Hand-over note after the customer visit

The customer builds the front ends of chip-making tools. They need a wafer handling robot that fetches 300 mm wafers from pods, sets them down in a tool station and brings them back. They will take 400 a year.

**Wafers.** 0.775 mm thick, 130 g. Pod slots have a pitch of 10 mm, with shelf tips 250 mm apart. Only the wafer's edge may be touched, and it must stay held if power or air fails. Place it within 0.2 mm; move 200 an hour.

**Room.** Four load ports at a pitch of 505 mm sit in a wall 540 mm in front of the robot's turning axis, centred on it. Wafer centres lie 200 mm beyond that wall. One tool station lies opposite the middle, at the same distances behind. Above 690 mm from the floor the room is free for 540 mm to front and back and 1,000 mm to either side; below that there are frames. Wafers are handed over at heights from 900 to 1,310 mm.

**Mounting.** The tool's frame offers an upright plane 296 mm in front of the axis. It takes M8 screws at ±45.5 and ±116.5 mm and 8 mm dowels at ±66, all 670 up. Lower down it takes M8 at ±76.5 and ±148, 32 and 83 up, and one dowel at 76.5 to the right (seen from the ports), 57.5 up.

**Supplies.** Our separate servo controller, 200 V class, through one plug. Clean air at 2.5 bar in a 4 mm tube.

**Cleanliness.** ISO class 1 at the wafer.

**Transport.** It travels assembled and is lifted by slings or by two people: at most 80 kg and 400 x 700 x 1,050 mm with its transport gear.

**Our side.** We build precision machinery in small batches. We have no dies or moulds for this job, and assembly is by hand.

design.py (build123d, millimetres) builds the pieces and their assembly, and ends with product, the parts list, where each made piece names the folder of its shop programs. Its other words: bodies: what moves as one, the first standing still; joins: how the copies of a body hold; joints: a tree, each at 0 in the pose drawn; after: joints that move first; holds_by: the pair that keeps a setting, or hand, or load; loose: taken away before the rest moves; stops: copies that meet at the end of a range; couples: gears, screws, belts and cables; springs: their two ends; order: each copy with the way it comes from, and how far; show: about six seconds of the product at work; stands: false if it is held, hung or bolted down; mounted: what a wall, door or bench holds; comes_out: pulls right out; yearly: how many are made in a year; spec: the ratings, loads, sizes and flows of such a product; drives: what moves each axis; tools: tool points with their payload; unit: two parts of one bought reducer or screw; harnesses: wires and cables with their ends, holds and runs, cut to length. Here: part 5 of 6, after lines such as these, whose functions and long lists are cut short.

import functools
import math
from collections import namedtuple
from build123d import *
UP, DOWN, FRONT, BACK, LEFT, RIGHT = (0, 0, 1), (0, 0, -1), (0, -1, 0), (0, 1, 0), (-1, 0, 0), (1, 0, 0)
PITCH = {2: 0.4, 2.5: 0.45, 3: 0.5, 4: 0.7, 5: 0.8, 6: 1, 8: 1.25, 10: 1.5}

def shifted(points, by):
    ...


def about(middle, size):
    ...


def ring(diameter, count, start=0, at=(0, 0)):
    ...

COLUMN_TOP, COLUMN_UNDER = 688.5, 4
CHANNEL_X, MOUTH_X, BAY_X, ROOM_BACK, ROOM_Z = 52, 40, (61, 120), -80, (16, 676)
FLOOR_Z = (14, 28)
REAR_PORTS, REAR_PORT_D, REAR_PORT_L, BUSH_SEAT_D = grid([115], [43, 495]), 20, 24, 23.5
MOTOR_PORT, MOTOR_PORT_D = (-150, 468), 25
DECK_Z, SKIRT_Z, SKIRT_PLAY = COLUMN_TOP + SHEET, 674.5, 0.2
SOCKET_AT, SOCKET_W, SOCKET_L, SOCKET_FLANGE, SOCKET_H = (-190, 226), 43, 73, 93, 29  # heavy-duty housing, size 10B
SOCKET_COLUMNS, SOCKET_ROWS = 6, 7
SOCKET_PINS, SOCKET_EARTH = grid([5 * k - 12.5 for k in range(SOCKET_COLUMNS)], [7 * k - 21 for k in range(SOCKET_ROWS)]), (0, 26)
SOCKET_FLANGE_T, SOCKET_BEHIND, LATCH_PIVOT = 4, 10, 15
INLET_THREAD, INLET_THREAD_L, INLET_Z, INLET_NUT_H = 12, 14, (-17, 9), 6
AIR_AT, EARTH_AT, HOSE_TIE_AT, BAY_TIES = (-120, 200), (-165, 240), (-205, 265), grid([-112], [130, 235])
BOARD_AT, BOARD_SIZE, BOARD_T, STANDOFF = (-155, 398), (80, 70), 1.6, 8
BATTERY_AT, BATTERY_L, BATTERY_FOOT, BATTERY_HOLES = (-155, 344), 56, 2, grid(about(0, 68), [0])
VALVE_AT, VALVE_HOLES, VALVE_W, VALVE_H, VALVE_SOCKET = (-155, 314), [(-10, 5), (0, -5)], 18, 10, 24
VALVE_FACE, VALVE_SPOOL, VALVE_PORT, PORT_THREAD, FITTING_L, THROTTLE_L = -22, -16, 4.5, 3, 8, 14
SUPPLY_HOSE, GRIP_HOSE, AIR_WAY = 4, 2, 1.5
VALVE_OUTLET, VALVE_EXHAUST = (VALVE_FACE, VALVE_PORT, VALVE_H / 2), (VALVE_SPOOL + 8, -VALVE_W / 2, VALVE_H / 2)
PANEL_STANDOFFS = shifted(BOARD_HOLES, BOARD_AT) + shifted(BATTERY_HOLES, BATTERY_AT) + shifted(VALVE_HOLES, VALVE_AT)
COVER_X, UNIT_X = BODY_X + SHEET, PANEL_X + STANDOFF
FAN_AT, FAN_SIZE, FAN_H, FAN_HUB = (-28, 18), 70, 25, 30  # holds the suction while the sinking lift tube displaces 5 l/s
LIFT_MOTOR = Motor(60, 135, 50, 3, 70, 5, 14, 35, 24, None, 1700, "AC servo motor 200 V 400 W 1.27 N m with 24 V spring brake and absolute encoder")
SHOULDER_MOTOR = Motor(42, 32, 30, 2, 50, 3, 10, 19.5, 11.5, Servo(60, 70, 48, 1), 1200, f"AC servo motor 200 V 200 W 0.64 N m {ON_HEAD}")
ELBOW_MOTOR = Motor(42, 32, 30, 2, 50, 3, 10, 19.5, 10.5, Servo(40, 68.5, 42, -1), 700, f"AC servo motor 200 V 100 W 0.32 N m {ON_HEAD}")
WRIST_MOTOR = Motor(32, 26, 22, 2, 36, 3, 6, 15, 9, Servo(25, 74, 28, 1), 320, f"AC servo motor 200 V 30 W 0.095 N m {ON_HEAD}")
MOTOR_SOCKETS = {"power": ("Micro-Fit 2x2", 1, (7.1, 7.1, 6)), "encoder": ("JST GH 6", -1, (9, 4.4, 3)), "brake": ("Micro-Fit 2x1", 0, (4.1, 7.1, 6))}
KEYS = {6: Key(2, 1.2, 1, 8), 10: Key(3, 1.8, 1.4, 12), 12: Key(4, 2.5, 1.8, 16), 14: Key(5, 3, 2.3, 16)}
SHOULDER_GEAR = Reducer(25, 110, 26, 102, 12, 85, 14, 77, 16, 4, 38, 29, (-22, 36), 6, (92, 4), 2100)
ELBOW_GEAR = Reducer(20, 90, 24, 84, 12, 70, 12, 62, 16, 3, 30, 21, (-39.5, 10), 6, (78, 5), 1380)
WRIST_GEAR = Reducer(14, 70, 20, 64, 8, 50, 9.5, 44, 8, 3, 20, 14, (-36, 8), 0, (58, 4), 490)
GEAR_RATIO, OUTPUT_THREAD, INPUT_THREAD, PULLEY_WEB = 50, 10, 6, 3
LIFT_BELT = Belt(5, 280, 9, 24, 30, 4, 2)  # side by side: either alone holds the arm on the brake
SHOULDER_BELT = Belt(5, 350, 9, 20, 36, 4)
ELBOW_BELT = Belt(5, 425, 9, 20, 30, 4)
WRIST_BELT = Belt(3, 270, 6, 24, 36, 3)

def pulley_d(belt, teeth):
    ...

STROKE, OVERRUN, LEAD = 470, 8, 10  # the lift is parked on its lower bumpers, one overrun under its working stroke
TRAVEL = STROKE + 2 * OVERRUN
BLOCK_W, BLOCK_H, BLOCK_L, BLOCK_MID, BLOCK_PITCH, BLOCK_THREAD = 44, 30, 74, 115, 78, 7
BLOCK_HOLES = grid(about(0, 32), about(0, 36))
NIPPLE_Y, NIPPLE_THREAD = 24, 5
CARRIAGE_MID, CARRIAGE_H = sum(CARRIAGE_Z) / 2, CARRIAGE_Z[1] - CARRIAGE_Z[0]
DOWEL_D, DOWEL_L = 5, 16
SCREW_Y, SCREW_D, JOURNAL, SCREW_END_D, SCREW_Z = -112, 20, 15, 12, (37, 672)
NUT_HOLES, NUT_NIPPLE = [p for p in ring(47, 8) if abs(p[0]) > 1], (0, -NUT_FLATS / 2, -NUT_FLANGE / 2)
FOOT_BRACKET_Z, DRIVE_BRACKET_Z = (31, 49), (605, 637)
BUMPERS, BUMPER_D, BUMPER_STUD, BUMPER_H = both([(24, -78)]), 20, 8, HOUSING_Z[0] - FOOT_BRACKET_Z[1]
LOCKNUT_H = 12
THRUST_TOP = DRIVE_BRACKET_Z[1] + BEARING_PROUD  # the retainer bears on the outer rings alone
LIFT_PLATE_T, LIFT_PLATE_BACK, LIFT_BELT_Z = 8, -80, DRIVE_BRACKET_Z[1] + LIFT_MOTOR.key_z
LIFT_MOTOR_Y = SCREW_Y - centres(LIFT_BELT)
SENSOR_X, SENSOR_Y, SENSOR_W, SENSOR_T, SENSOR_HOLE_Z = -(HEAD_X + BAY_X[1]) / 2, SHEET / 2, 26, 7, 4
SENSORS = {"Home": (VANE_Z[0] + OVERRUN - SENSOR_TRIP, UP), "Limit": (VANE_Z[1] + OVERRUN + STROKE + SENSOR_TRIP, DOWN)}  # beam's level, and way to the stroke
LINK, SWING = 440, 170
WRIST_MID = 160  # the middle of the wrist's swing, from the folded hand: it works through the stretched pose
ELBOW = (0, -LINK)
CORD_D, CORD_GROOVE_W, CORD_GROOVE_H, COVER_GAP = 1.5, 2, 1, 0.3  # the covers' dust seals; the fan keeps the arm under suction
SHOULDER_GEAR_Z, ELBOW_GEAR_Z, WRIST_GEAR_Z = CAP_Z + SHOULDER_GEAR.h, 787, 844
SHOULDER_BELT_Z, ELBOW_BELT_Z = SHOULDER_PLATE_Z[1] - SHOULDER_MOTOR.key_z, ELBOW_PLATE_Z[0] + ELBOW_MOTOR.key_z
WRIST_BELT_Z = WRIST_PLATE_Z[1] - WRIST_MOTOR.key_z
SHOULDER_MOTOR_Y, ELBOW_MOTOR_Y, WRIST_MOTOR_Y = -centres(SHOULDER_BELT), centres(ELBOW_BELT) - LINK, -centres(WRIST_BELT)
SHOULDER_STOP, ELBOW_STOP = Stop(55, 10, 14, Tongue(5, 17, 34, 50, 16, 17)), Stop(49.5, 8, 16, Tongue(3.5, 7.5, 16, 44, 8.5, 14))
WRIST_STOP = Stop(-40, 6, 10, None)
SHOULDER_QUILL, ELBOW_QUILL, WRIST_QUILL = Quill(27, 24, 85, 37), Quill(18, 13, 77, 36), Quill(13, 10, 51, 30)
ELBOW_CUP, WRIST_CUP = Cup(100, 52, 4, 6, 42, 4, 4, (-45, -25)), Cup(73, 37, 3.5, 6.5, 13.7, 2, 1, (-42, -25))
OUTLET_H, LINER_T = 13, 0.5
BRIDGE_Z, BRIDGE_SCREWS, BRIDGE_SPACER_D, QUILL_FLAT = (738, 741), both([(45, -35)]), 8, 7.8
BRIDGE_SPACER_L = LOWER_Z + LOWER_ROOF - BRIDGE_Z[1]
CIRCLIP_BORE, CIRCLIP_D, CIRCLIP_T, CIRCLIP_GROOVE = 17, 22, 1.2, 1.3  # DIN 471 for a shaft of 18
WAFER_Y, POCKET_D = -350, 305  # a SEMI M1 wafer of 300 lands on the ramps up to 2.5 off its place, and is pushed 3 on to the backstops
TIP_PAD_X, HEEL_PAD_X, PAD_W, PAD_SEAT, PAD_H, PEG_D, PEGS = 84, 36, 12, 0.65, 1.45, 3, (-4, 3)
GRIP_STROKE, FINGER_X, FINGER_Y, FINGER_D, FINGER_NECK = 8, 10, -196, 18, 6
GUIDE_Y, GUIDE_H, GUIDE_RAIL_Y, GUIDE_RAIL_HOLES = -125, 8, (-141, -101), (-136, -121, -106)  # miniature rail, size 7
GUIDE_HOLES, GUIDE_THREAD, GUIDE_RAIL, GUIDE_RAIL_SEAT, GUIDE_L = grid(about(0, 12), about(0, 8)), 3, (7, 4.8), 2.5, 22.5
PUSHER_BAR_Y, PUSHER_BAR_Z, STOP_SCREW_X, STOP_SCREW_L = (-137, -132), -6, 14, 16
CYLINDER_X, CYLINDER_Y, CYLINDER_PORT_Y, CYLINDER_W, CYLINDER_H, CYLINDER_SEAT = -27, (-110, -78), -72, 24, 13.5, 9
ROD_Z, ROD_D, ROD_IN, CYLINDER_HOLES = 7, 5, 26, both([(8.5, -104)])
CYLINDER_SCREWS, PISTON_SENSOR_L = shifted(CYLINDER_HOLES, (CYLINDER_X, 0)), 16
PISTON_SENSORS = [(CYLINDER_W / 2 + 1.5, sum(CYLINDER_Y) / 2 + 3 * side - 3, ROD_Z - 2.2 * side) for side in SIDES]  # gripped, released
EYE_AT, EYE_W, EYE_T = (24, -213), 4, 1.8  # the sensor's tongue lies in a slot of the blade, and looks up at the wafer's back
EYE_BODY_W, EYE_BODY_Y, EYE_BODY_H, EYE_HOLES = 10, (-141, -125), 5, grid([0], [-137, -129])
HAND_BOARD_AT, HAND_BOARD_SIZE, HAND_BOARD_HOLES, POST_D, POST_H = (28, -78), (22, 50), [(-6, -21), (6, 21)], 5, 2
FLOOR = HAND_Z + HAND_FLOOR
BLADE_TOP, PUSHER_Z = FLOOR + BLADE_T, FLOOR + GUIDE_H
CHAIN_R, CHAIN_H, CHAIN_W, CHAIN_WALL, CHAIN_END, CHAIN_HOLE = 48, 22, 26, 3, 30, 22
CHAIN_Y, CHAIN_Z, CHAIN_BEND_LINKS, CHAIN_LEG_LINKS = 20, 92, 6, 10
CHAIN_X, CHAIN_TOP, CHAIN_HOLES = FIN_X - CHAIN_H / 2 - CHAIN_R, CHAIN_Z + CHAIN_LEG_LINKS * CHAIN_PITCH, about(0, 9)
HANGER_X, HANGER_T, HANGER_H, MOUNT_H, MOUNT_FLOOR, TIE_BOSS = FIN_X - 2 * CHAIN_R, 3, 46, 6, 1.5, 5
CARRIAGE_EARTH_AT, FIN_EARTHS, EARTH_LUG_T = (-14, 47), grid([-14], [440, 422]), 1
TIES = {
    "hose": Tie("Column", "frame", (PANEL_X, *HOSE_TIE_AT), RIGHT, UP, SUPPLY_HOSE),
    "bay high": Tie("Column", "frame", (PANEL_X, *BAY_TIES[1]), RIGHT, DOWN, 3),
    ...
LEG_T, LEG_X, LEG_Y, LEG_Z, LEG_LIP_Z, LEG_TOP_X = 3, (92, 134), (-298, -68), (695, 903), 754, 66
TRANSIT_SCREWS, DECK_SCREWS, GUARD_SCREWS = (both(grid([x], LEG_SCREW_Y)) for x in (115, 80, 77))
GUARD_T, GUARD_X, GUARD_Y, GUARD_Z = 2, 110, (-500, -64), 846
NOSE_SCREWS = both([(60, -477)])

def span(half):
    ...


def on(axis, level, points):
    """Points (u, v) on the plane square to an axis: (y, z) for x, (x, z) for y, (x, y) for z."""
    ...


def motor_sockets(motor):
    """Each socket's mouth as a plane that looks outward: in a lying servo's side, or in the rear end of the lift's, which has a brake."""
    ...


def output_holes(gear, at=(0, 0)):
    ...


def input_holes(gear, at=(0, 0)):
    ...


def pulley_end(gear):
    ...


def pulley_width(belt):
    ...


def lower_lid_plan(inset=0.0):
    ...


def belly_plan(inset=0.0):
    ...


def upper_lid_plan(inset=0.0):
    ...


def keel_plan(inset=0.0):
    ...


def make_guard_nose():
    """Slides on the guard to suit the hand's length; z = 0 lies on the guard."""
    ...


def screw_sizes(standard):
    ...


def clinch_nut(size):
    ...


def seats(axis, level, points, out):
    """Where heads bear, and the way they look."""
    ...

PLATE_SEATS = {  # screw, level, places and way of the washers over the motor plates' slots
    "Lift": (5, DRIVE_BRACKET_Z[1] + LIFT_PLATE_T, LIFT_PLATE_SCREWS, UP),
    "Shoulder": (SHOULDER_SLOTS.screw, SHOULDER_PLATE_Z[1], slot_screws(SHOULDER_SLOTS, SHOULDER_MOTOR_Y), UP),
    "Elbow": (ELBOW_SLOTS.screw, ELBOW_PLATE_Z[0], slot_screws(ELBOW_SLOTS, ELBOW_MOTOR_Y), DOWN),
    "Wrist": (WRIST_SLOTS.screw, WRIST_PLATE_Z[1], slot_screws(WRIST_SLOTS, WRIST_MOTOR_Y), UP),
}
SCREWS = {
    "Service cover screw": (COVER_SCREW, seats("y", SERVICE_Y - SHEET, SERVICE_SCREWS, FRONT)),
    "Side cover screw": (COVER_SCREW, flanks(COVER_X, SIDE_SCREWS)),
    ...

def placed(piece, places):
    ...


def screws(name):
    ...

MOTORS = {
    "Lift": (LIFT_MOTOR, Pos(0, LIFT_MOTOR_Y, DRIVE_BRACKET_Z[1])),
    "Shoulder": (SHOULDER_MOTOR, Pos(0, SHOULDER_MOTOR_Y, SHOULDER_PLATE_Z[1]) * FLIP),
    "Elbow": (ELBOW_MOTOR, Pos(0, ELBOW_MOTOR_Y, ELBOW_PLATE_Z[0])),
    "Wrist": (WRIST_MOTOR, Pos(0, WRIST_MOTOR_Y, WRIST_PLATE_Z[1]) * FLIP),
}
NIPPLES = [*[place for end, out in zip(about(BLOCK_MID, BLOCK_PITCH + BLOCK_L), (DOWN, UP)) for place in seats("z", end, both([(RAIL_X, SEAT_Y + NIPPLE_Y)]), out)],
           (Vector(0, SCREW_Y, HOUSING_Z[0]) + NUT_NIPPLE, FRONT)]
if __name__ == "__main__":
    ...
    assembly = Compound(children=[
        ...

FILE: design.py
        Pos(Z=LEG_Z[1] + GUARD_T) * make_guard_nose(),  # Guard nose-1
        *placed(clinch_nut(5), seats("z", LEG_Z[1] - LEG_T, GUARD_SCREWS, DOWN) + seats("z", LEG_Z[1], NOSE_SCREWS, DOWN)),  # Guard nut

        *screws("Service cover screw"),  # Service cover screw
        *screws("Side cover screw"),  # Side cover screw
        *screws("Rear cover screw"),  # Rear cover screw
        *screws("Spine cover screw"),  # Spine cover screw
        *screws("Skirt screw"),  # Skirt screw
        *screws("Top cover screw"),  # Top cover screw
        *screws("Hatch screw"),  # Hatch screw
        *screws("Battery hatch screw"),  # Battery hatch screw
        *screws("Handle screw"),  # Handle screw
        *screws("Connector screw"),  # Connector screw
        *screws("Panel screw"),  # Panel screw
        *screws("Earth screw"),  # Earth screw
        *screws("Fin earth screw"),  # Fin earth screw
        *screws("Lower link earth screw"),  # Lower link earth screw
        *screws("Upper link earth screw"),  # Upper link earth screw
        *screws("Carriage earth screw"),  # Carriage earth screw
        *screws("Hand earth screw"),  # Hand earth screw
        *screws("Board screw"),  # Board screw
        *screws("Battery screw"),  # Battery screw
        *screws("Valve screw"),  # Valve screw
        *screws("Fan screw"),  # Fan screw
        *screws("Tie mount screw"),  # Tie mount screw
        *screws("Cable bracket screw"),  # Cable bracket screw
        *screws("Cable guard screw"),  # Cable guard screw
        *screws("Chain screw"),  # Chain screw
        *screws("Chain end screw"),  # Chain end screw
        *screws("Rail screw"),  # Rail screw
        *screws("Block screw"),  # Block screw
        *screws("Carriage screw"),  # Carriage screw
        *screws("Tube screw"),  # Tube screw
        *screws("Housing screw"),  # Housing screw
        *screws("Nut screw"),  # Nut screw
        *screws("Bracket screw"),  # Bracket screw
        *screws("Retainer screw"),  # Retainer screw
        *screws("Lift plate screw"),  # Lift plate screw
        *screws("Lift motor screw"),  # Lift motor screw
        *screws("Belt adjuster"),  # Belt adjuster
        *screws("Lift set screw"),  # Lift set screw
        *screws("Lift pulley screw"),  # Lift pulley screw
        *screws("Vane screw"),  # Vane screw
        *screws("Home sensor screw"),  # Home sensor screw
        *screws("Limit sensor screw"),  # Limit sensor screw
        *screws("Sensor bracket screw"),  # Sensor bracket screw
        *screws("Cap screw"),  # Cap screw
        *screws("Shoulder flange screw"),  # Shoulder flange screw
        *screws("Shoulder housing screw"),  # Shoulder housing screw
        *screws("Shoulder output screw"),  # Shoulder output screw
        *screws("Shoulder plate screw"),  # Shoulder plate screw
        *screws("Shoulder motor screw"),  # Shoulder motor screw
        *screws("Shoulder set screw"),  # Shoulder set screw
        *screws("Shoulder pulley screw"),  # Shoulder pulley screw
        *screws("Stop block screw"),  # Stop block screw
        *screws("Elbow cup screw"),  # Elbow cup screw
        *screws("Bridge screw"),  # Bridge screw
        *screws("Elbow housing screw"),  # Elbow housing screw
        *screws("Elbow output screw"),  # Elbow output screw
        *screws("Elbow plate screw"),  # Elbow plate screw
        *screws("Elbow motor screw"),  # Elbow motor screw
        *screws("Elbow set screw"),  # Elbow set screw
        *screws("Elbow pulley screw"),  # Elbow pulley screw
        *screws("Wrist flange screw"),  # Wrist flange screw
        *screws("Wrist housing screw"),  # Wrist housing screw
        *screws("Wrist output screw"),  # Wrist output screw
        *screws("Wrist plate screw"),  # Wrist plate screw
        *screws("Wrist motor screw"),  # Wrist motor screw
        *screws("Wrist set screw"),  # Wrist set screw
        *screws("Wrist pulley screw"),  # Wrist pulley screw
        *screws("Lower lid screw"),  # Lower lid screw
        *screws("Elbow cover screw"),  # Elbow cover screw
        *screws("Index screw"),  # Index screw
        *screws("Upper lid screw"),  # Upper lid screw
        *screws("Wrist cover screw"),  # Wrist cover screw
        *screws("Hand lid screw"),  # Hand lid screw
        *screws("Blade screw"),  # Blade screw
        *screws("Grip rail screw"),  # Grip rail screw
        *screws("Pusher screw"),  # Pusher screw
        *screws("Finger screw"),  # Finger screw
        *screws("Cylinder screw"),  # Cylinder screw
        *screws("Grip stop screw"),  # Grip stop screw
        *screws("Wafer sensor screw"),  # Wafer sensor screw
        *screws("Hand board screw"),  # Hand board screw
        *screws("Guard screw"),  # Guard screw
        *screws("Nose screw"),  # Nose screw
        *screws("Transit screw"),  # Transit screw
    ])


# ================================================================ product
def made(material, finish, *names):
    return {name: {"folder": name.lower().replace(" ", "_"), "material": material, "finish": finish} for name in names}


def bought(name, material, finish, grams, threads=()):
    return {"bought": name, "material": material, "finish": finish, "grams": round(grams, 1), **({"threads": list(threads)} if threads else {})}


def threads(points, way, size, depth, male=False, pitch=None):
    return [{"male": male, "d": size, "pitch": pitch or PITCH[size], "from": list(p), "to": list(Vector(p) + Vector(way) * depth)} for p in points]


def bought_key(shaft):
    key = KEYS[shaft]
    return bought(f"parallel key DIN 6885 A {key.size} x {key.size} x {key.length}", "steel", "steel", key.size**2 * key.length / 135)


def belt_drive_pieces(axis, motor, belt):
    profile, diameter = f"HTD {belt.pitch}M", pulley_d(belt, belt.small)
    shaft_grams = motor.shaft**2 * (motor.length / 2 + motor.shaft_l) / 163
    set_thread = threads([(motor.shaft / 2, 0, 0)], RIGHT, belt.screw, (diameter - motor.shaft) / 2)
    return {
        f"{axis} motor case": bought(motor.name, "aluminium", "black paint", motor.grams - shaft_grams),
        f"{axis} motor shaft": bought(motor.name, "steel", "steel", shaft_grams),
        f"{axis} motor pulley": bought(f"flanged timing pulley {profile}, {belt.small} teeth, bore {motor.shaft} with keyway", "aluminium", "aluminium",
                                       diameter**2 * pulley_width(belt) / 480, set_thread),
        f"{axis} key": bought_key(motor.shaft),
        f"{axis} belt": bought(f"toothed belt {profile}, {belt.length} long, {belt.width} wide", "rubber PU", "black rubber", belt.length * belt.width * belt.pitch / 1200),
    }


def reducer_pieces(axis, gear):
    name = f"strain wave reducer size {gear.size}, ratio {GEAR_RATIO}, hollow shaft, with crossed-roller bearing"
    input_threads = threads(on("z", pulley_end(gear), input_holes(gear)), DOWN if pulley_end(gear) > 0 else UP, 3, INPUT_THREAD)
    return {
        f"{axis} reducer housing": bought(name, "steel", "steel", 0.5 * gear.grams),
        f"{axis} reducer output": bought(name, "steel", "steel", 0.38 * gear.grams, threads(on("z", gear.output_h, output_holes(gear)), DOWN, gear.screw, OUTPUT_THREAD)),
        f"{axis} wave generator": bought(name, "steel", "steel", 0.12 * gear.grams, input_threads),
        f"{axis} seal": bought(f"lip seal FKM {gear.output} x {gear.seal[0]} x {gear.seal[1]}", "rubber FKM", "brown rubber", gear.output / 10),
    }


def cord_ring(plan):
    length = 5 * round(plan(CORD_GROOVE_W / 2).wire().length / 5)
    return bought(f"endless closed-cell FKM sponge cord {CORD_D}, {length} long", "foam", "black rubber", length / 1000)


BLACK, GRAPHITE, PLATED, STAINLESS = "#141416 paint", "#2e2b2c paint", "#d9d5b4 zinc steel", "stainless steel"
GUIDE, GRIP_GUIDE = "linear guide size 20, rail 656 with two blocks", "miniature linear guide size 7, rail 40"
BALL_SCREW, THRUST = "ground ball screw 20 x 10 with flanged nut and machined ends", "angular contact ball bearing 7002, 15 x 32 x 9"
CONNECTOR = "heavy-duty connector size 10B, 42 contacts and earth, for the supplies of 200 V and 24 V, bulkhead housing with latch"
CHAIN = "cleanroom energy chain 18 x 20 inside, radius 48, 16 links, with end brackets"
FAN = f"axial fan {FAN_SIZE} x {FAN_H} with brushless motor 24 V 4 W, 18 l/s free, 60 Pa shut"
CYLINDER = f"low-friction air cylinder bore 10, stroke {GRIP_STROKE}, single acting, pulling, moves from 0.3 bar, with two piston sensors 24 V"

PIECES = {
    # The three castings are solution-treated, quenched and aged to T6 before they are machined.
    **made("aluminium A356", BLACK, "Column"),  # its three mounting faces stay bare metal
    **made("aluminium A356", GRAPHITE, "Lower link", "Upper link"),
    **made("aluminium 5052-H32", BLACK, "Service cover", "Side cover", "Connector cover", "Left rear cover", "Right rear cover", "Spine cover", "Top cover", "Belt hatch"),
    **made("aluminium 5052-H32", GRAPHITE, "Elbow cover", "Upper link lid", "Wrist cover", "Hand lid"),
    **made("aluminium 5052-H32", "aluminium", "Electrics panel"),
    **made("aluminium 6061-T6", BLACK, "Handle"),
    **made("aluminium 6061-T6", GRAPHITE, "Lower link lid", "Hand case"),
    **made("aluminium 6061-T6", "black anodised", "Lift tube", "Tube cap", "Shoulder ring", "Blade clamp"),
    **made("aluminium 6061-T6", "aluminium", "Carriage", "Slide plate", "Nut housing", "Foot bracket", "Drive bracket", "Lift motor plate", "Pusher"),
    **made("aluminium 7075-T6", "aluminium", "Lift pulley", "Shoulder pulley", "Elbow pulley", "Wrist pulley"),
    **made("stainless steel 304", STAINLESS, "Shoulder motor plate", "Elbow motor plate", "Wrist motor plate", "Home vane", "Sensor bracket", "Cable bracket", "Index plate"),
    **made("stainless steel 303", STAINLESS, "Bearing retainer"),
    **made("acetal (POM)", "white plastic", "Shoulder hollow shaft", "Elbow hollow shaft", "Wrist hollow shaft", "Elbow coil cup"),
    **made("stainless steel 304", STAINLESS, "Grip spring"),
    **made("ceramic Al2O3", "dark grey ceramic", "Blade"),  # a static-dissipative grade
    **made("PEEK", "#c9b999 plastic", "Tip pad", "Heel pad", "Pusher finger"),
    **made("FR4", "green plastic", "Battery board", "Hand board"),
    **made("steel DC01", PLATED, "Leg", "Left foot", "Right foot", "Hand guard", "Guard nose"),
    **made("mild steel S235", PLATED, "Leg spacer"),
    **made("foam", "black rubber", "Transit pad"),  # closed-cell polyethylene of 100 kg/m3
    **made("aluminium 5052-H32", BLACK, "Battery hatch"),
    **made("stainless steel 304", STAINLESS, "Cable guard", "Shoulder stop block", "Elbow stop block", "Elbow shaft bridge", "Blade shim"),
    **belt_drive_pieces("Lift", LIFT_MOTOR, LIFT_BELT),
    **belt_drive_pieces("Shoulder", SHOULDER_MOTOR, SHOULDER_BELT),
    **belt_drive_pieces("Elbow", ELBOW_MOTOR, ELBOW_BELT),
    **belt_drive_pieces("Wrist", WRIST_MOTOR, WRIST_BELT),
    **reducer_pieces("Shoulder", SHOULDER_GEAR),
    **reducer_pieces("Elbow", ELBOW_GEAR),
    **reducer_pieces("Wrist", WRIST_GEAR),
    "Lower lid seal": cord_ring(lower_lid_plan),
    "Elbow cover seal": cord_ring(belly_plan),
    "Upper lid seal": cord_ring(upper_lid_plan),
    "Wrist cover seal": cord_ring(keel_plan),
    "Guide rail": bought(GUIDE, "steel", "steel", 1510),
    "Guide block": bought(GUIDE, "steel", "steel", 250, threads(on("y", BLOCK_H, BLOCK_HOLES), FRONT, 5, BLOCK_THREAD)
                          + threads([(0, NIPPLE_Y, BLOCK_L / 2)], DOWN, 6, NIPPLE_THREAD + 1) + threads([(0, NIPPLE_Y, -BLOCK_L / 2)], UP, 6, NIPPLE_THREAD + 1)),
    "Grease nipple": bought("flush grease nipple DIN 3405 A M6", "stainless steel", STAINLESS, 1.7, threads([(0, 0, 0)], DOWN, 6, NIPPLE_THREAD, True)),
    "Cable chain": bought(CHAIN, "PA6", "black plastic", 85),
    "Chain end": bought(CHAIN, "PA6", "black plastic", 6),
    "Rear bush": bought(f"ribbed push-in cable bush for a hole of {REAR_PORT_D}", "rubber EPDM", "black rubber", 1),
    "Motor bush": bought(f"ribbed push-in cable bush for a hole of {MOTOR_PORT_D}", "rubber EPDM", "black rubber", 1.3),
    "Screw key": bought_key(SCREW_END_D),
    "Carriage dowel": {"bought": f"ISO2338 {DOWEL_D}x{DOWEL_L}"},
    "Bracket dowel": {"bought": f"ISO2338 {DOWEL_D}x{DOWEL_L}"},
    **{f"{axis} plate washer": {"bought": f"ISO7089 M{size}"} for axis, (size, *_) in PLATE_SEATS.items()},
    "Ball screw": bought(BALL_SCREW, "steel", "steel", 1420, threads([(0, 0, THRUST_TOP - 1.5)], UP, JOURNAL, LOCKNUT_H + 2, True, 1)),
    "Ball nut": bought(BALL_SCREW, "steel", "steel", 350, threads([NUT_NIPPLE], BACK, 6, NIPPLE_THREAD + 1)),
    "Lock nut": bought("bearing lock nut M15 x 1", "steel", "blackened steel", 25, threads([(0, 0, 0)], UP, JOURNAL, LOCKNUT_H, pitch=1)),
    "Thrust bearing inner": bought(THRUST, "steel", "steel", 10),
    "Thrust bearing outer": bought(THRUST, "steel", "steel", 22),
    "Foot bearing inner": {"bought": "BEARING 6002"},
    "Foot bearing outer": {"bought": "BEARING 6002"},
    "Bumper": bought(f"urethane bumper {BUMPER_D} x {BUMPER_H}, 95 Shore A, with M5 stud", "rubber PU", "orange rubber", 11, threads([(0, 0, 0)], DOWN, 5, BUMPER_STUD, True)),
    "Home sensor": bought("slotted photo sensor 24 V, slot 5", "PBT", "black plastic", 5),
    "Limit sensor": bought("slotted photo sensor 24 V, slot 5, with leads of 2 m", "PBT", "black plastic", 5),
    "Connector housing": bought(CONNECTOR, "aluminium", "grey paint", 170),
    "Connector latch": bought(CONNECTOR, "stainless steel", STAINLESS, 35),
    "Air inlet": bought("bulkhead push-in union for 4 mm tube, M12 x 1", "brass", "nickel", 16, threads([(0, 0, 0)], DOWN, INLET_THREAD, INLET_THREAD_L, True, 1)),
    "Air inlet nut": {"bought": "ISO4035 M12x1"},
    "Encoder battery": bought("lithium primary battery 3.6 V 2.4 Ah in holder", "PP", "purple plastic", 28),
    "Grip valve": bought(f"3/2 solenoid valve 24 V 0.4 W, normally closed, ports M3, push-in inlet for {SUPPLY_HOSE} mm tube", "PBT", "light grey plastic", 25,
                         threads([VALVE_OUTLET], RIGHT, 3, PORT_THREAD + 0.5) + threads([VALVE_EXHAUST], BACK, 3, PORT_THREAD + 0.5)),
    "Grip throttle": bought(f"one-way flow control, meter-in (throttled from tube to thread), M3, push-in for {GRIP_HOSE} mm tube", "brass", "nickel", 4,
                            threads([(0, 0, 0)], RIGHT, 3, PORT_THREAD, True)),
    "Exhaust filter": bought("cleanroom exhaust filter and silencer M3", "PP", "white plastic", 0.6, threads([(0, 0, 0)], DOWN, 3, PORT_THREAD, True)),
    "Fan frame": bought(FAN, "PBT", "black plastic", 45),
    "Fan rotor": bought(FAN, "PBT", "black plastic", 20),
    "Grip rail": bought(GRIP_GUIDE, "stainless steel", STAINLESS, 9),
    "Grip block": bought(GRIP_GUIDE, "stainless steel", STAINLESS, 8, threads(on("z", GUIDE_H, GUIDE_HOLES), DOWN, 2, GUIDE_THREAD)),
    "Grip cylinder": bought(CYLINDER, "aluminium", "aluminium", 16),
    "Grip rod": bought(CYLINDER, "stainless steel", STAINLESS, 3, threads([(0, PUSHER_BAR_Y[1], 0)], FRONT, 3, PUSHER_BAR_Y[1] - PUSHER_BAR_Y[0], True)),
    "Wafer sensor": bought(f"convergent reflective photo sensor 24 V for wafer blades, range 0 to 2, side-view tongue {EYE_W} x {EYE_T}", "stainless steel", STAINLESS, 6),
    "Board spacer": bought(f"spacer {POST_D} x {POST_H} for M2.5", "PA6", "white plastic", 0.1),
    "Bridge spacer": bought(f"spacer {BRIDGE_SPACER_D} x {BRIDGE_SPACER_L} for M4", "aluminium", "aluminium", 3.2),
    "Elbow circlip": {**bought(f"circlip DIN 471, {ELBOW_QUILL.d} x {CIRCLIP_T}", "stainless steel", STAINLESS, 1.2), "flexible": True},
    "Lid liner": bought(f"self-adhesive UHMW-PE glide film {LINER_T}, disc of {WRIST_CUP.d}", "UHMW-PE", "white plastic", 2),
    "Tie mount": bought("screw-on cable tie mount 14 x 10", "PA6", "white plastic", 0.7),
    **{f"{axis} stop pin": bought(f"hardened parallel pin ISO 8734, {stop.d} m6 x {stop.length}", "hardened steel", "steel", stop.d**2 * stop.length / 163)
       for axis, stop in (("Shoulder", SHOULDER_STOP), ("Elbow", ELBOW_STOP), ("Wrist", WRIST_STOP))},
    "Grip stop nut": {"bought": "ISO4032 M3", "finish": STAINLESS},
    "Blade dowel": {"bought": "ISO2338 3x8"},
    "Standoff": {"bought": f"STANDOFF M3x{STANDOFF}"},
    "Cover nut": {"bought": "CLINCH M5"},
    "Guard nut": {"bought": "CLINCH M5"},
    "Connector nut": {"bought": "CLINCH M4"},
    **{name: {"bought": standard, "finish": STAINLESS} for name, (standard, _) in SCREWS.items()},
}
COUNTS = {"Cover nut": 12, "Connector nut": 8, "Guard nut": 6, "Standoff": len(PANEL_STANDOFFS), "Guide rail": 2, "Guide block": 4, "Slide plate": 2,
          "Thrust bearing inner": 2, "Tip pad": 2, "Heel pad": 2, "Blade dowel": 2, "Pusher finger": 2, "Leg": 2, "Leg spacer": 4, "Transit pad": 2,
          "Grease nipple": len(NIPPLES), "Carriage dowel": 2, "Bracket dowel": 2, "Rear bush": 2, "Lift belt": LIFT_BELT.count, "Board spacer": 2, "Bridge spacer": 2,
          **{f"{axis} plate washer": 4 for axis in PLATE_SEATS},
          **{name: len(places) for name, (_, places) in SCREWS.items()}}


def copies(*names):
    """All copies of the pieces named."""
    return [copy for name in names for copy in ([f"{name}-{k + 1}" for k in range(COUNTS.get(name, 1))] if name in PIECES else [name])]


def put(way, travel, *names):
    return {"put": copies(*names), "from": list(way), "travel": travel}


def first(*names):
    return {"put": copies(*names)}


def group(name, *steps):
    return {"group": name, "steps": list(steps)}


def tighten(*names):
    """One step for each set of screws and each side that it comes from."""
    steps = []
    for name in names:
        standard, places = SCREWS[name]
        for way in dict.fromkeys(out for _, out in places):
            steps.append(put(way, screw_sizes(standard)[2] + 2, *[f"{name}-{k + 1}" for k, (_, out) in enumerate(places) if out == way]))
    return steps


def tighten_under(name):
    standard, places = SCREWS[name]
    return [{"put": [copy], "path": [[0, 0, -screw_sizes(standard)[2] - 0.2], [math.copysign(170, point[0]), 0, 0]]} for copy, (point, _) in zip(copies(name), places)]


def mounts(*owners, names=("Tie mount", "Tie mount screw")):
    """The tie mounts and their screws on those pieces or bodies, or of those names."""
    return [f"{name}-{k + 1}" for k, (place, tie) in enumerate(TIES.items()) if {f"tie {place}", tie.host, tie.body} & set(owners) for name in names]


def fit_mounts(host, but=()):
    return [put(tie.out, 8, copy) for place, tie in TIES.items() if tie.host == host and place not in but for copy in mounts(f"tie {place}")]


def reducer(axis):
    return f"{axis} reducer housing", f"{axis} reducer output", f"{axis} wave generator"


def hang_belts(axis):
    """Each endless belt is slipped over the free end of the motor's pulley."""
    return [{"put": [belt], "in_place": "threaded"} for belt in copies(f"{axis} belt")]


def motor_group(axis, shaft_way, *then):
    return group(f"{axis.lower()} motor", first(f"{axis} motor case", f"{axis} motor shaft"), put(shaft_way, 50, f"{axis} motor plate"),
                 *tighten(f"{axis} motor screw"), put(RIGHT, 10, f"{axis} key"), *then, *fit_mounts(f"{axis} motor plate"))


def fit_pulley(axis, shaft_way):
    return put(shaft_way, 40, f"{axis} motor pulley"), put(RIGHT, 20, f"{axis} set screw")


def reducer_group(axis):
    return group(f"{axis.lower()} reducer", first(*reducer(axis)), put(DOWN, 30, f"{axis} pulley"), *tighten(f"{axis} pulley screw"))


def drive_parts(axis):
    """What stands still on the body that carries an axis's motor."""
    return [f"{axis} {name}" for name in ("motor case", "motor plate", "motor screw", "plate screw", "plate washer", "belt")]


def hinge(name, base, body, y, z, **more):
    return {"name": name, "type": "hinge", "on": base, "moves": body, "at": [0, y, z], "axis": list(UP), **more}


def radial(heading, bend):
    """Joint values that point the hand straight out along a heading, with the wrist 2 LINK sin(bend) from the shoulder."""
    return {"shoulder": heading - 90 + bend, "elbow": -2 * bend, "wrist": 90 + bend}


AXES = ("Lift", "Shoulder", "Elbow", "Wrist")
# The shipping bracket is unscrewed and lifted off before the arm moves.
UNSCREW, BRACKET_LIFT = 22 * 360, 680
UNSCREWED = {f"transit screw {k + 1}": UNSCREW for k in range(len(TRANSIT_SCREWS))}
UNPACKED = {**UNSCREWED, "bracket": BRACKET_LIFT}
POD_LIFT, TOP_LIFT, PICK = 120, OVERRUN + STROKE, 6.5  # a pick raises the blade from midway between two wafers, 10 apart
WAFER_AT = [0, WAFER_Y, BLADE_TOP + PAD_SEAT]


# ================================================================ wiring
# All supplies come from the controller, which stands apart, through the 42 contacts of the connector:
#   200 V class, from one inverter each, in a screened 600 V cable: lift 2.8 A, shoulder 1.5 A, elbow 0.9 A, wrist 0.4 A.
#     Each screen is crimped with its earth core at both ends, and inside the robot no plug carries both phases and signals.
#   24 V 0.3 A from the safety relay: lift brake. Stop button and fence interlock cut this and the inverters, whose relays short the motors to brake them.
#   24 V 0.3 A, by the battery board's fuse (+24VF): fan, grip valve, home and limit sensor, and the hand board with its three sensors (+24VS)
#   5 V 0.4 A, by the battery board: four encoders, each with its own screened serial pair; 3.6 V from the battery alone keeps their counts
# The leading earth contact goes to the column; bonds run from there to the carriage and from link to link into the hand, under 0.1 ohm in all.
# The covers are earthed by their screws.
# Air, 2.5 bar: inlet, grip valve, throttle, one hose through all joints, grip cylinder. Energised, the valve lets the air open the grip;
# the spring shuts it, so a wafer stays held when power or air fails.
def tie_hold(place):
    tie = TIES[place]
    return {"tie": mounts(f"tie {place}")[0], "at": list(Vector(tie.seat) + Vector(tie.out) * (MOUNT_H + tie.bundle / 2 + 0.3)), "along": tie.along}

def plug(copy, kind, at, out, row=RIGHT, **more):
    return {"on": copy, "by": kind, "at": at, "out": out, "row": row, "fitted_in_place": True, **more}


def board_plug(board, ref, **more):
    return {"board": f"{board} board-1", "ref": ref, "fitted_in_place": True, **more}


def motor_plugs(axis, **more):
    motor, place = MOTORS[axis]
    mouths = {name: Plane(place * mouth.location) for name, mouth in motor_sockets(motor).items()}
    return {f"{axis.lower()} {name}": plug(f"{axis} motor case-1", MOTOR_SOCKETS[name][0], mouth.origin, mouth.z_dir, mouth.x_dir, **more)
            for name, mouth in mouths.items()}


def earth_lug(name, number, out, **more):
    standard, places = SCREWS[name]
    head, axis = places[number - 1]
    return {"on": f"{name}-{number}", "by": f"ring M{screw_sizes(standard)[1]:g}", "at": Vector(head) - Vector(axis) * EARTH_LUG_T, "out": out, "row": axis, **more}


def coil(at, radii, levels, start, turns):
    """Points of a spiral from one radius and level to another; positive turns go to the left."""
    count = round(8 * abs(turns))
    shares = [k / count for k in range(count + 1)]
    return [(*ring(2 * (radii[0] + (radii[1] - radii[0]) * share), 1, start + 360 * turns * share, at)[0], levels[0] + (levels[1] - levels[0]) * share)
            for share in shares]


def contacts(*places):
    """The connector's contacts at (column, row); row 6 lies next to the earth contact."""
    return [SOCKET_ROWS * column + row + 1 for column, row in places]


def pins(before, count):
    return range(before + 1, before + count + 1)


MOTOR_CABLES = {"lift": (2.8, 0.5, 5.2), "shoulder": (1.5, 0.25, 4.5), "elbow": (0.9, 0.25, 4.5), "wrist": (0.4, 0.14, 4.1)}  # amps, mm2, diameter
PHASES = {"U": "red", "V": "white", "W": "black", "PE": "green-yellow"}
ENCODER_SUPPLY = {"+5V": "red", "0V": "black", "VBAT": "orange"}
ENCODER_DATA = {"DP": "blue", "DN": "violet", "SCREEN": "grey"}
HAND_SIGNALS = {"WAFER": "white", "GRIPPED": "yellow", "RELEASED": "grey"}
# Rows 5 and 6 hold the phases, three by three. Row 4 holds only the motors' earths and screens, and fences them off from the 24 V and 5 V of rows 2 and 3.
# The encoders' pairs lie furthest away in rows 0 and 1, each side by side and next to its screen. The crimp contacts take 0.14 mm2 and more.
MOTOR_CONTACTS = {"lift": contacts((0, 6), (1, 6), (0, 5), (0, 4)), "shoulder": contacts((2, 6), (1, 5), (2, 5), (2, 4)),
                  "elbow": contacts((3, 6), (4, 5), (3, 5), (3, 4)), "wrist": contacts((5, 6), (4, 6), (5, 5), (5, 4))}
DATA_CONTACTS = {"lift": contacts((0, 0), (1, 0), (0, 1)), "shoulder": contacts((1, 1), (2, 1), (2, 0)),
                 "elbow": contacts((3, 0), (4, 0), (3, 1)), "wrist": contacts((4, 1), (5, 1), (5, 0))}
SIGNAL_CONTACTS = contacts(*[(column, row) for row in (3, 2) for column in range(SOCKET_COLUMNS)])
FROM_SOCKET = [  # net, end, wire and amps, in the order of the signal contacts
    *[(f"BRAKE_{pin}", f"lift brake.{pin}", "AWG24 yellow flex", 0.3) for pin in (1, 2)],
    ("LIMIT", "limit.3", "0.14 mm2 white flex", 0.01),
    *[(net, f"hand.{pin}", f"0.14 mm2 {colour} PTFE flex", 0.01) for pin, (net, colour) in enumerate(HAND_SIGNALS.items(), 3)],
    *[(net, f"supply.{pin}", f"AWG24 {colour} flex", amps) for pin, (net, colour, amps)
      in enumerate((("+24V", "brown", 0.3), ("0V", "black", 0.7), ("+5V", "red", 0.4), ("VALVE", "grey", 0.02), ("HOME", "white", 0.01)), 1)],
]
WIRES = [
    ["PE", "socket.PE", "earth.1", "AWG16 green-yellow flex", 0],
    ["PE", "carriage bond.1", "carriage earth.1", "AWG18 green-yellow PTFE flex", 0],
    ["PE", "arm bond.1", "lower earth.1", "AWG18 green-yellow PTFE flex", 0],
    *[[net, f"socket.{pin}", *rest] for pin, (net, *rest) in zip(SIGNAL_CONTACTS, FROM_SOCKET)],
    *[[net, f"feed.{3 * k + pin}", f"{axis} encoder.{pin}", f"AWG26 {colour} PTFE flex", 0.1]
      for k, axis in enumerate(MOTOR_CABLES) for pin, (net, colour) in enumerate(ENCODER_SUPPLY.items(), 1)],
    ["+24VF", "feed.13", "hand.1", "AWG28 brown PTFE flex", 0.05], ["0V", "feed.14", "hand.2", "AWG28 black PTFE flex", 0.05],
    ["+24VF", "local.1", "limit.1", "0.14 mm2 brown flex", 0.02], ["0V", "local.2", "limit.2", "0.14 mm2 black flex", 0.02],
    *[[net, f"local.{pin}", end, f"AWG26 {colour} flex", 0.17] for pin, (net, end, colour)
      in enumerate((("+24VF", "fan.1", "brown"), ("0V", "fan.2", "black"), ("+24VF", "home.1", "brown"), ("0V", "home.2", "black"),
                    ("HOME", "home.3", "white"), ("+24VF", "valve.1", "brown"), ("VALVE", "valve.2", "grey")), 3)],
]
BAY_RUN_X, VALVE_X, PORT_Y = 108, UNIT_X + VALVE_H / 2, VALVE_AT[0] + VALVE_FACE
ELBOW_ON, HAND_ON = "Elbow circlip-1", "Wrist flange screw-1"
# Two plug pairs and a hose union part the harness under the lower link's lid; each plug there passes the shoulder's hollow shaft.
# They lie on the link's wall in adhesive clips, which are left out
PAIR_AT, POWER_PAIR_AT, UNION_AT = (57, -205, 730), (42, -205, 723), (59, -205, 750)
ARM_TIES = ("elbow", "drum", "cup", "upper link", "wrist motor", "wrist", "hand tie")
# Over the elbow the sleeved harness is a helix between drum and cup, tied to the one and just outside the other; over the wrist it is a flat spiral,
# which lies unwound while the hand is folded. Both touch nothing but acetal and glide film.
ELBOW_COIL = coil(ELBOW, (32, 32), (837, 816), -45, -2.25)
WRIST_COIL = coil((0, 0), (17, 30), (868, 868), 90, 1.25)
ARM_ENDS = {
    **motor_plugs("Wrist", exit=FRONT),
    "hand": board_plug("Hand", "J1", after=HAND_ON),
    "upper bond": earth_lug("Lower link earth screw", 2, FRONT),
    "upper earth": earth_lug("Upper link earth screw", 1, FRONT),
    "hand bond": earth_lug("Upper link earth screw", 2, BACK),
    "hand earth": earth_lug("Hand earth screw", 1, BACK, after=HAND_ON),
    "cylinder": {"on": "Grip cylinder-1", "by": "fitting", "at": (CYLINDER_X, CYLINDER_PORT_Y, FLOOR + ROD_Z), "out": BACK, "after": HAND_ON},
}
ARM_WIRES = [wire for wire in WIRES if wire[2].split(".")[0] in ARM_ENDS]  # parted at the plug pair


def data_cable(axis, start, start_pins, end, end_pins):
    return {"kind": "2x0.14 screened twisted PTFE robot cable with drain wire", "d": 3.7, "from": start, "to": end,
            "cores": [[f"{axis.upper()}_{line}", str(one), str(other), colour, 0.02] for one, other, (line, colour) in zip(start_pins, end_pins, ENCODER_DATA.items())]}


def motor_cable(axis, start, start_pins, end):
    amps, section, diameter = MOTOR_CABLES[axis]
    return {"kind": f"4x{section} screened PTFE robot cable 600 V", "d": diameter, "from": start, "to": end,
            "cores": [[phase if phase == "PE" else f"{axis.upper()}_{phase}", str(one), str(other), colour, 0 if phase == "PE" else amps]
                      for one, other, (phase, colour) in zip(start_pins, POWER_PINS, PHASES.items())]}


def inline_ends(other, out):
    return {"pair": plug("Lower link-1", "Micro-Fit 2x6", PAIR_AT, out, UP, mates=f"{other}.pair"),
            "power pair": plug("Lower link-1", "Micro-Fit 2x2", POWER_PAIR_AT, out, UP, mates=f"{other}.power pair", keyed="red housing, labelled"),
            "union": {"on": "Lower link-1", "by": "fitting", "at": UNION_AT, "out": out, "mates": f"{other}.union"}}


def grip_hose(start, end):
    return {"kind": "PU hose 2x1.2", "d": GRIP_HOSE, "from": start, "to": end}


POWER_PINS, DATA_PINS = pins(0, len(PHASES)), pins(len(ENCODER_SUPPLY), len(ENCODER_DATA))
DATA_ENDS = {**{axis: (f"{axis} encoder", DATA_PINS) for axis in MOTOR_CABLES}, "wrist": ("pair", pins(len(ARM_WIRES), len(ENCODER_DATA)))}
POWER_ENDS = {**{axis: f"{axis} power" for axis in MOTOR_CABLES}, "wrist": "power pair"}
HARNESS = {
    "name": "Robot",
    "after": ELBOW_ON,
    "ends": {
        "socket": {"on": "Connector cover-1", "drawn": "Connector housing-1", "by": "heavy-duty 42", "amps": 10,
                   "at": (COVER_X - SOCKET_BEHIND, *SOCKET_AT), "out": LEFT, "fitted_in_place": True,
                   "pins": {str(pin or "PE"): point for pin, point in enumerate(on("x", COVER_X - SOCKET_BEHIND, shifted([SOCKET_EARTH, *SOCKET_PINS], SOCKET_AT)))}},
        "supply": board_plug("Battery", "J1"), "local": board_plug("Battery", "J2"), "feed": board_plug("Battery", "J3"),
        **motor_plugs("Lift"), **motor_plugs("Shoulder", exit=BACK), **motor_plugs("Elbow", exit=BACK), **inline_ends("Arm", BACK),
        "fan": {"on": "Fan frame-1", "by": "lead", "at": (FAN_AT[0], FAN_AT[1] - FAN_SIZE / 2, FLOOR_Z[1] + 6), "out": FRONT},
        **{name.lower(): {"on": f"{name} sensor-1", "by": "lead", "at": (SENSOR_X, SENSOR_Y - SENSOR_W / 2, z), "out": FRONT} for name, (z, _) in SENSORS.items()},
        "valve": plug("Grip valve-1", "JST PH 2", (UNIT_X + VALVE_H, VALVE_AT[0] + VALVE_SOCKET, VALVE_AT[1]), RIGHT, BACK, keyed="black housing, labelled"),
        "earth": earth_lug("Earth screw", 1, UP),
        "carriage bond": earth_lug("Fin earth screw", 1, BACK), "carriage earth": earth_lug("Carriage earth screw", 1, FRONT),
        "arm bond": earth_lug("Fin earth screw", 2, BACK), "lower earth": earth_lug("Lower link earth screw", 1, BACK),
        "throttle": {"on": "Grip throttle-1", "by": "fitting", "at": (VALVE_X, PORT_Y - THROTTLE_L, VALVE_AT[1] + VALVE_PORT), "out": FRONT},
    },
    "holds": {
        **{place: tie_hold(place) for place in TIES if place not in ("hose", *ARM_TIES)},
        "bay fork": {"at": (88, -193, 283), "along": UP},
        "board fork": {"at": (BAY_RUN_X, -206, 360), "along": UP},  # beside the battery's way out
        "port fork": {"at": (BAY_RUN_X, -160, 440), "along": (0, 0.5, 1)},
        "lift fork": {"at": (36, MOTOR_PORT[0] - 5, MOTOR_PORT[1] - 8), "along": LEFT},
    },
    "runs": [
        ["socket", 77, "bay fork", 84, "board fork", 100, "port fork"], ["bay fork", 60, "earth"],
        {"via": ["bay fork", 115, "bay high", 107, "bay low", 165, (102, -104, 52), *on("y", -73, REAR_PORTS[:1]), "floor port", 61, "floor right",
                 70, "floor middle"], "cover": "sleeve"},
        ["floor middle", 50, "fan"], ["land 1", 95, (-116, -40, 90), (-118, -36, 116), "home"],
        {"via": ["floor middle", 120, (-55, -28, 35), "floor left", 66, "land 1", 100, (-117, -50, 105), "land 2", 141, "land 3", 141, "land 4", 141, "land 5",
                 64, "limit"], "cover": "sleeve"},
        ["board fork", 55, "supply"], ["board fork", 85, "local"], ["bay fork", 85, "valve"], ["board fork", 65, "throttle"], ["port fork", 40, "feed"],
        ["port fork", 80, (BAY_X[0], *MOTOR_PORT), "lift fork", 60, "lift brake"], ["lift fork", 80, "lift encoder"],
        ["lift fork", 235, (-5, -156, 456), (-38, -164, 425), (-14, -180, 398), (13, -184, 432), "lift power"],
        {"via": ["port fork", 250, *on("y", ROOM_BACK - 8, REAR_PORTS[1:]), (117, -30, 492), "fin back", 48, "loop fixed"], "cover": "braid"},
        ["loop fixed", 75, "carriage bond"], ["loop fixed", 55, "arm bond"],
        {"via": ["loop fixed", 483, (CHAIN_X, CHAIN_Y, CHAIN_Z - CHAIN_R), "loop moving"], "cover": "braid", "chain": True, "in": "Cable chain-1"},
        {"via": ["loop moving", 770, (5, 5, 300), (0, 0, 640), (0, 0, 738), (15, -22, 768), (46, -70, 752), "shoulder"], "cover": "braid"},
        ["shoulder", 80, "shoulder power"], ["shoulder", 120, (50, -165, 764), "shoulder encoder"], ["shoulder", 70, "lower earth"],
        ["shoulder", 200, (37, -160, 736), (35, -235, 735), "elbow motor"], ["elbow motor", 70, "elbow power"], ["elbow motor", 110, (36, -355, 716), "elbow encoder"],
        ["shoulder", 100, "pair"], ["shoulder", 100, "power pair"], ["shoulder", 103, "union"],
        ["loop moving", 110, (0, 15, 155), (-14, 20, 115), "carriage earth"],
    ],
    "wires": [*[wire for wire in WIRES if wire not in ARM_WIRES],
              *[[net, start, f"pair.{pin}", *rest] for pin, (net, start, _, *rest) in enumerate(ARM_WIRES, 1)]],
    "cables": [*[data_cable(axis, "socket", DATA_CONTACTS[axis], *end) for axis, end in DATA_ENDS.items()],
               *[motor_cable(axis, "socket", MOTOR_CONTACTS[axis], end) for axis, end in POWER_ENDS.items()], grip_hose("throttle", "union")],
}
ARM_HARNESS = {
    "name": "Arm",
    "after": ELBOW_ON,
    "ends": {**inline_ends("Robot", FRONT), **ARM_ENDS},
    "holds": {place: tie_hold(place) for place in ARM_TIES},
    "runs": [
        ["pair", 85, "elbow"], ["power pair", 85, "elbow"], ["union", 100, (52, -250, 733), "elbow"], ["upper bond", 115, (50, -202, 722), (49, -235, 725), "elbow"],
        {"via": ["elbow", 335, (44, -375, 720), (22, -418, 713), (0, -LINK, 740), (0, -LINK, 812), (-2, 10 - LINK, 830), (12, 24 - LINK, 837), (30, 18 - LINK, 838),
                 "drum"], "cover": "braid"},
        {"via": ["drum", 570, *ELBOW_COIL, (-36, 30 - LINK, 816), "cup"], "cover": "braid"},
        {"via": ["cup", 112, "upper link"], "cover": "braid"},
        ["upper link", 130, "wrist power"], ["upper link", 100, "wrist encoder"], ["upper link", 133, "upper earth"], ["hand bond", 60, "wrist"],
        ["upper link", 96, "wrist motor", 95, "wrist"],
        {"via": ["wrist", 400, (20, -55, 799), (6, -18, 797), (0, 0, 812), (0, 0, 858), (7, 2, 866), (9, 12, 868), *WRIST_COIL, "hand tie"], "cover": "braid"},
        ["hand tie", 65, "hand"], ["hand tie", 29, "cylinder"], ["hand tie", 45, "hand earth"],
    ],
    "wires": [*[[net, f"pair.{pin}", *rest] for pin, (net, _, *rest) in enumerate(ARM_WIRES, 1)],
              ["PE", "upper bond.1", "upper earth.1", "AWG18 green-yellow PTFE flex", 0], ["PE", "hand bond.1", "hand earth.1", "AWG22 green-yellow PTFE flex", 0]],
    "cables": [data_cable("wrist", *DATA_ENDS["wrist"], "wrist encoder", DATA_PINS), motor_cable("wrist", "power pair", POWER_PINS, "wrist power"),
               grip_hose("union", "cylinder")],
}
AIR_SUPPLY = {
    "name": "Air supply",
    "after": HAND_ON,
    "ends": {"inlet": {"on": "Air inlet-1", "by": "fitting", "at": (COVER_X + INLET_Z[0], *AIR_AT), "out": LEFT},
             "valve in": {"on": "Grip valve-1", "by": "fitting", "at": (VALVE_X, PORT_Y - FITTING_L, VALVE_AT[1] - VALVE_PORT), "out": FRONT}},
    "holds": {"hose": tie_hold("hose")},
    "runs": [["inlet", 160, "hose", 57, "valve in"]],
    "cables": [{"kind": "PU hose 4x2.5", "d": SUPPLY_HOSE, "from": "inlet", "to": "valve in"}],
}
BATTERY_LEADS = {
    "name": "Battery leads",
    "after": HAND_ON,
    "ends": {"battery": {"on": "Encoder battery-1", "by": "lead", "at": (UNIT_X + 12, BATTERY_AT[0] + BATTERY_L / 2, BATTERY_AT[1]), "out": BACK},
             "board": board_plug("Battery", "J4", keyed="red housing, labelled")},
    "runs": [["battery", 85, "board"]],
    "wires": [["CELL", "battery.1", "board.1", "AWG26 red", 0.01], ["0V", "battery.2", "board.2", "AWG26 black", 0.01]],
}
SENSOR_LEADS = {"WAFER": ("Wafer sensor-1", (EYE_AT[0], EYE_BODY_Y[1], FLOOR + EYE_BODY_H / 2)),
                **{net: ("Grip cylinder-1", (CYLINDER_X + x, y + PISTON_SENSOR_L / 2, FLOOR + z)) for net, (x, y, z) in zip(("GRIPPED", "RELEASED"), PISTON_SENSORS)}}
HAND_LEADS = {
    "name": "Hand sensors",
    "after": "Hand board screw-1",
    "ends": {"board": board_plug("Hand", "J2"),
             **{net: {"on": copy, "by": "lead", "at": at, "out": BACK} for net, (copy, at) in SENSOR_LEADS.items()}},
    "runs": [["board", 24, "WAFER"], *[["board", length, (22, -110, z), (12, -96, z), (-2, -84, z), net]
                                      for net, length, z in (("RELEASED", 65, FLOOR + 3), ("GRIPPED", 70, FLOOR + 9))]],
    "wires": [[net, f"board.{3 * k + pin}", f"{signal}.{pin}", f"AWG28 {colour}", 0.02]
              for k, signal in enumerate(reversed(SENSOR_LEADS)) for pin, (net, colour) in enumerate((("+24VS", "brown"), ("0V", "blue"), (signal, "black")), 1)],
}

product = {
    "name": "300 mm wafer handling robot",
    "yearly": 400,
    "pieces": PIECES,
    "bodies": {
        "frame": copies("Column"),
        "carriage": copies("Carriage", "Guide block", "Slide plate", "Block screw", "Carriage screw", "Lift tube", "Tube screw", "Nut housing", "Housing screw",
                           "Ball nut", "Nut screw", "Home vane", "Vane screw", "Tube cap", "Cap screw", "Shoulder hollow shaft", "Shoulder reducer housing",
                           "Shoulder ring", "Shoulder seal", "Shoulder housing screw", "Shoulder flange screw", "Shoulder stop pin", "Cable bracket",
                           "Cable bracket screw", "Carriage earth screw", "Chain end", "Chain end screw", "Grease nipple", "Carriage dowel", *mounts("carriage")),
        "lower link": copies("Lower link", "Shoulder reducer output", "Shoulder output screw", *drive_parts("Shoulder"), *drive_parts("Elbow"),
                             "Elbow reducer housing", "Elbow housing screw", "Elbow seal", "Lower link lid", "Lower lid seal", "Lower lid screw", "Elbow cover",
                             "Elbow cover seal", "Elbow cover screw", "Index plate", "Index screw", "Shoulder stop block", "Elbow stop block", "Stop block screw",
                             "Elbow hollow shaft", "Elbow shaft bridge", "Bridge spacer", "Bridge screw", "Elbow circlip", "Lower link earth screw",
                             *mounts("lower link")),
        "upper link": copies("Upper link", "Elbow reducer output", "Elbow output screw", "Elbow coil cup", *drive_parts("Wrist"), "Wrist reducer housing",
                             "Wrist housing screw", "Wrist seal", "Upper link lid", "Upper lid seal", "Upper lid screw", "Wrist cover", "Wrist cover seal",
                             "Wrist cover screw", "Elbow cup screw", "Elbow stop pin", "Upper link earth screw", *mounts("upper link")),
        "hand": copies("Hand case", "Wrist reducer output", "Wrist output screw", "Wrist hollow shaft", "Wrist flange screw", "Hand lid", "Hand lid screw", "Blade",
                       "Tip pad", "Heel pad", "Blade dowel", "Blade clamp", "Blade screw", "Grip rail", "Grip rail screw", "Grip cylinder", "Cylinder screw",
                       "Grip spring", "Wafer sensor", "Wafer sensor screw", "Hand board", "Board spacer", "Hand board screw", "Blade shim", "Lid liner",
                       "Wrist stop pin", "Hand earth screw", *mounts("hand")),
        "pusher": copies("Pusher", "Grip block", "Pusher screw", "Pusher finger", "Finger screw", "Grip rod", "Grip stop screw", "Grip stop nut"),
        "lift input": copies("Ball screw", "Foot bearing inner", "Thrust bearing inner", "Lock nut", "Lift pulley", "Screw key", "Lift pulley screw"),
        **{f"{axis.lower()} input": copies(f"{axis} wave generator", f"{axis} pulley", f"{axis} pulley screw") for axis in AXES[1:]},
        **{f"{axis.lower()} rotor": copies(f"{axis} motor shaft", f"{axis} motor pulley", f"{axis} key", f"{axis} set screw") for axis in AXES},
        "fan": copies("Fan rotor"),
        "latch": copies("Connector latch"),
        "bracket": copies("Leg", "Left foot", "Right foot", "Leg spacer", "Transit pad", "Hand guard", "Guard nose", "Guard nut", "Guard screw", "Nose screw"),
        **{name: [copy] for name, copy in zip(UNSCREWED, copies("Transit screw"))},
    },
    "joins": [
        # Nuts and standoffs in sheet are self-clinching: the sheet flows into their undercut
        *[[nut, "Left rear cover-1" if k < 6 else "Right rear cover-1", "press"] for k, nut in enumerate(copies("Cover nut"))],
        *[[nut, "Connector cover-1", "press"] for nut in copies("Connector nut")],
        *[[nut, copies("Leg", "Hand guard")[k // 2], "press"] for k, nut in enumerate(copies("Guard nut"))],
        *[[spacer, copies("Left foot", "Right foot")[k // 2], "weld"] for k, spacer in enumerate(copies("Leg spacer"))],  # TIG, before plating
        *[[upright, foot, "weld"] for upright, foot in zip(copies("Leg"), copies("Left foot", "Right foot"))],
        *[[standoff, "Electrics panel-1", "press"] for standoff in copies("Standoff")],
        *[[pad, upright, "glue"] for pad, upright in zip(copies("Transit pad"), copies("Leg"))],
        *[[dowel, "Hand case-1", "press"] for dowel in copies("Blade dowel")],
        *[[pad, "Blade-1", "glue"] for pad in copies("Tip pad", "Heel pad")],  # low-outgassing epoxy
        *[[copy, "Column-1", "press"] for copy in copies("Bracket dowel", "Rear bush", "Motor bush")],
        *[[dowel, plate, "press"] for dowel, plate in zip(copies("Carriage dowel"), copies("Slide plate"))],
        ["Lid liner-1", "Hand lid-1", "glue"],
        ["Elbow circlip-1", "Elbow hollow shaft-1", "snap"],
        ["Foot bearing inner-1", "Ball screw-1", "press"],
        ["Shoulder seal-1", "Shoulder ring-1", "press"],
        ["Elbow seal-1", "Lower link-1", "press"],
        ["Wrist seal-1", "Upper link-1", "press"],
        ["Shoulder stop pin-1", "Shoulder ring-1", "press"],
        ["Elbow stop pin-1", "Upper link-1", "press"],
        ["Wrist stop pin-1", "Hand case-1", "press"],
    ],
    # The arm's ranges are the controller's; its hard stops lie 2 to 3.5 degrees further on. The lift's is that between its bumpers.
    "joints": [
        {"name": "lift", "type": "slide", "on": "frame", "moves": "carriage", "at": [0, SCREW_Y, CARRIAGE_MID], "axis": list(UP), "range": [0, TRAVEL], "after": UNPACKED},
        hinge("shoulder", "carriage", "lower link", 0, SHOULDER_GEAR_Z, range=span(SWING), after=UNPACKED),
        hinge("elbow", "lower link", "upper link", -LINK, ELBOW_GEAR_Z, range=span(SWING), after=UNPACKED),
        hinge("wrist", "upper link", "hand", 0, WRIST_GEAR_Z, range=about(WRIST_MID, 2 * SWING), after=UNPACKED),
        {"name": "grip", "type": "slide", "on": "hand", "moves": "pusher", "at": [0, GUIDE_Y, PUSHER_Z], "axis": list(BACK), "range": [0, GRIP_STROKE]},
        hinge("lift input", "frame", "lift input", SCREW_Y, DRIVE_BRACKET_Z[1]),
        hinge("lift rotor", "frame", "lift rotor", LIFT_MOTOR_Y, LIFT_BELT_Z),
        hinge("shoulder input", "lower link", "shoulder input", 0, SHOULDER_BELT_Z),
        hinge("shoulder rotor", "lower link", "shoulder rotor", SHOULDER_MOTOR_Y, SHOULDER_BELT_Z),
        hinge("elbow input", "lower link", "elbow input", -LINK, ELBOW_BELT_Z),
        hinge("elbow rotor", "lower link", "elbow rotor", ELBOW_MOTOR_Y, ELBOW_BELT_Z),
        hinge("wrist input", "upper link", "wrist input", 0, WRIST_BELT_Z),
        hinge("wrist rotor", "upper link", "wrist rotor", WRIST_MOTOR_Y, WRIST_BELT_Z),
        {"name": "fan", "type": "hinge", "on": "frame", "moves": "fan", "at": [*FAN_AT, FLOOR_Z[1]], "axis": list(UP)},
        {"name": "latch", "type": "hinge", "on": "frame", "moves": "latch", "at": [COVER_X + LATCH_PIVOT, *SOCKET_AT], "axis": list(UP),
         "range": [-17, 180], "holds_by": copies("Connector housing", "Connector latch")},
        *[{"name": name, "type": "screw", "on": "frame", "moves": name, "at": [x, y, COLUMN_TOP], "axis": list(UP), "pitch": PITCH[8],
           "range": [0, UNSCREW], "comes_out": True} for name, (x, y) in zip(UNSCREWED, TRANSIT_SCREWS)],
        {"name": "bracket", "type": "slide", "on": "frame", "moves": "bracket", "at": [0, sum(LEG_Y) / 2, DECK_Z], "axis": list(UP),
         "range": [0, BRACKET_LIFT], "loose": True, "after": UNSCREWED},
    ],
    # Beyond the working stroke a sensor trips, and the drive stops the lift from full speed in 4 of the 6 that are left to the bumpers.
    # A runaway of 12 J at the drive's peak force presses these in by 6.2; metal would meet after 7.2.
    "stops": [
        {"joint": "lift", "at": 0, "between": ["Nut housing-1", "Bumper-1"]},
        {"joint": "lift", "at": TRAVEL, "between": ["Nut housing-1", "Bumper-3"]},
        {"joint": "grip", "at": 0, "between": ["Grip stop screw-1", "Hand case-1"]},
        {"joint": "grip", "at": GRIP_STROKE, "between": ["Grip rod-1", "Grip cylinder-1"]},
    ],
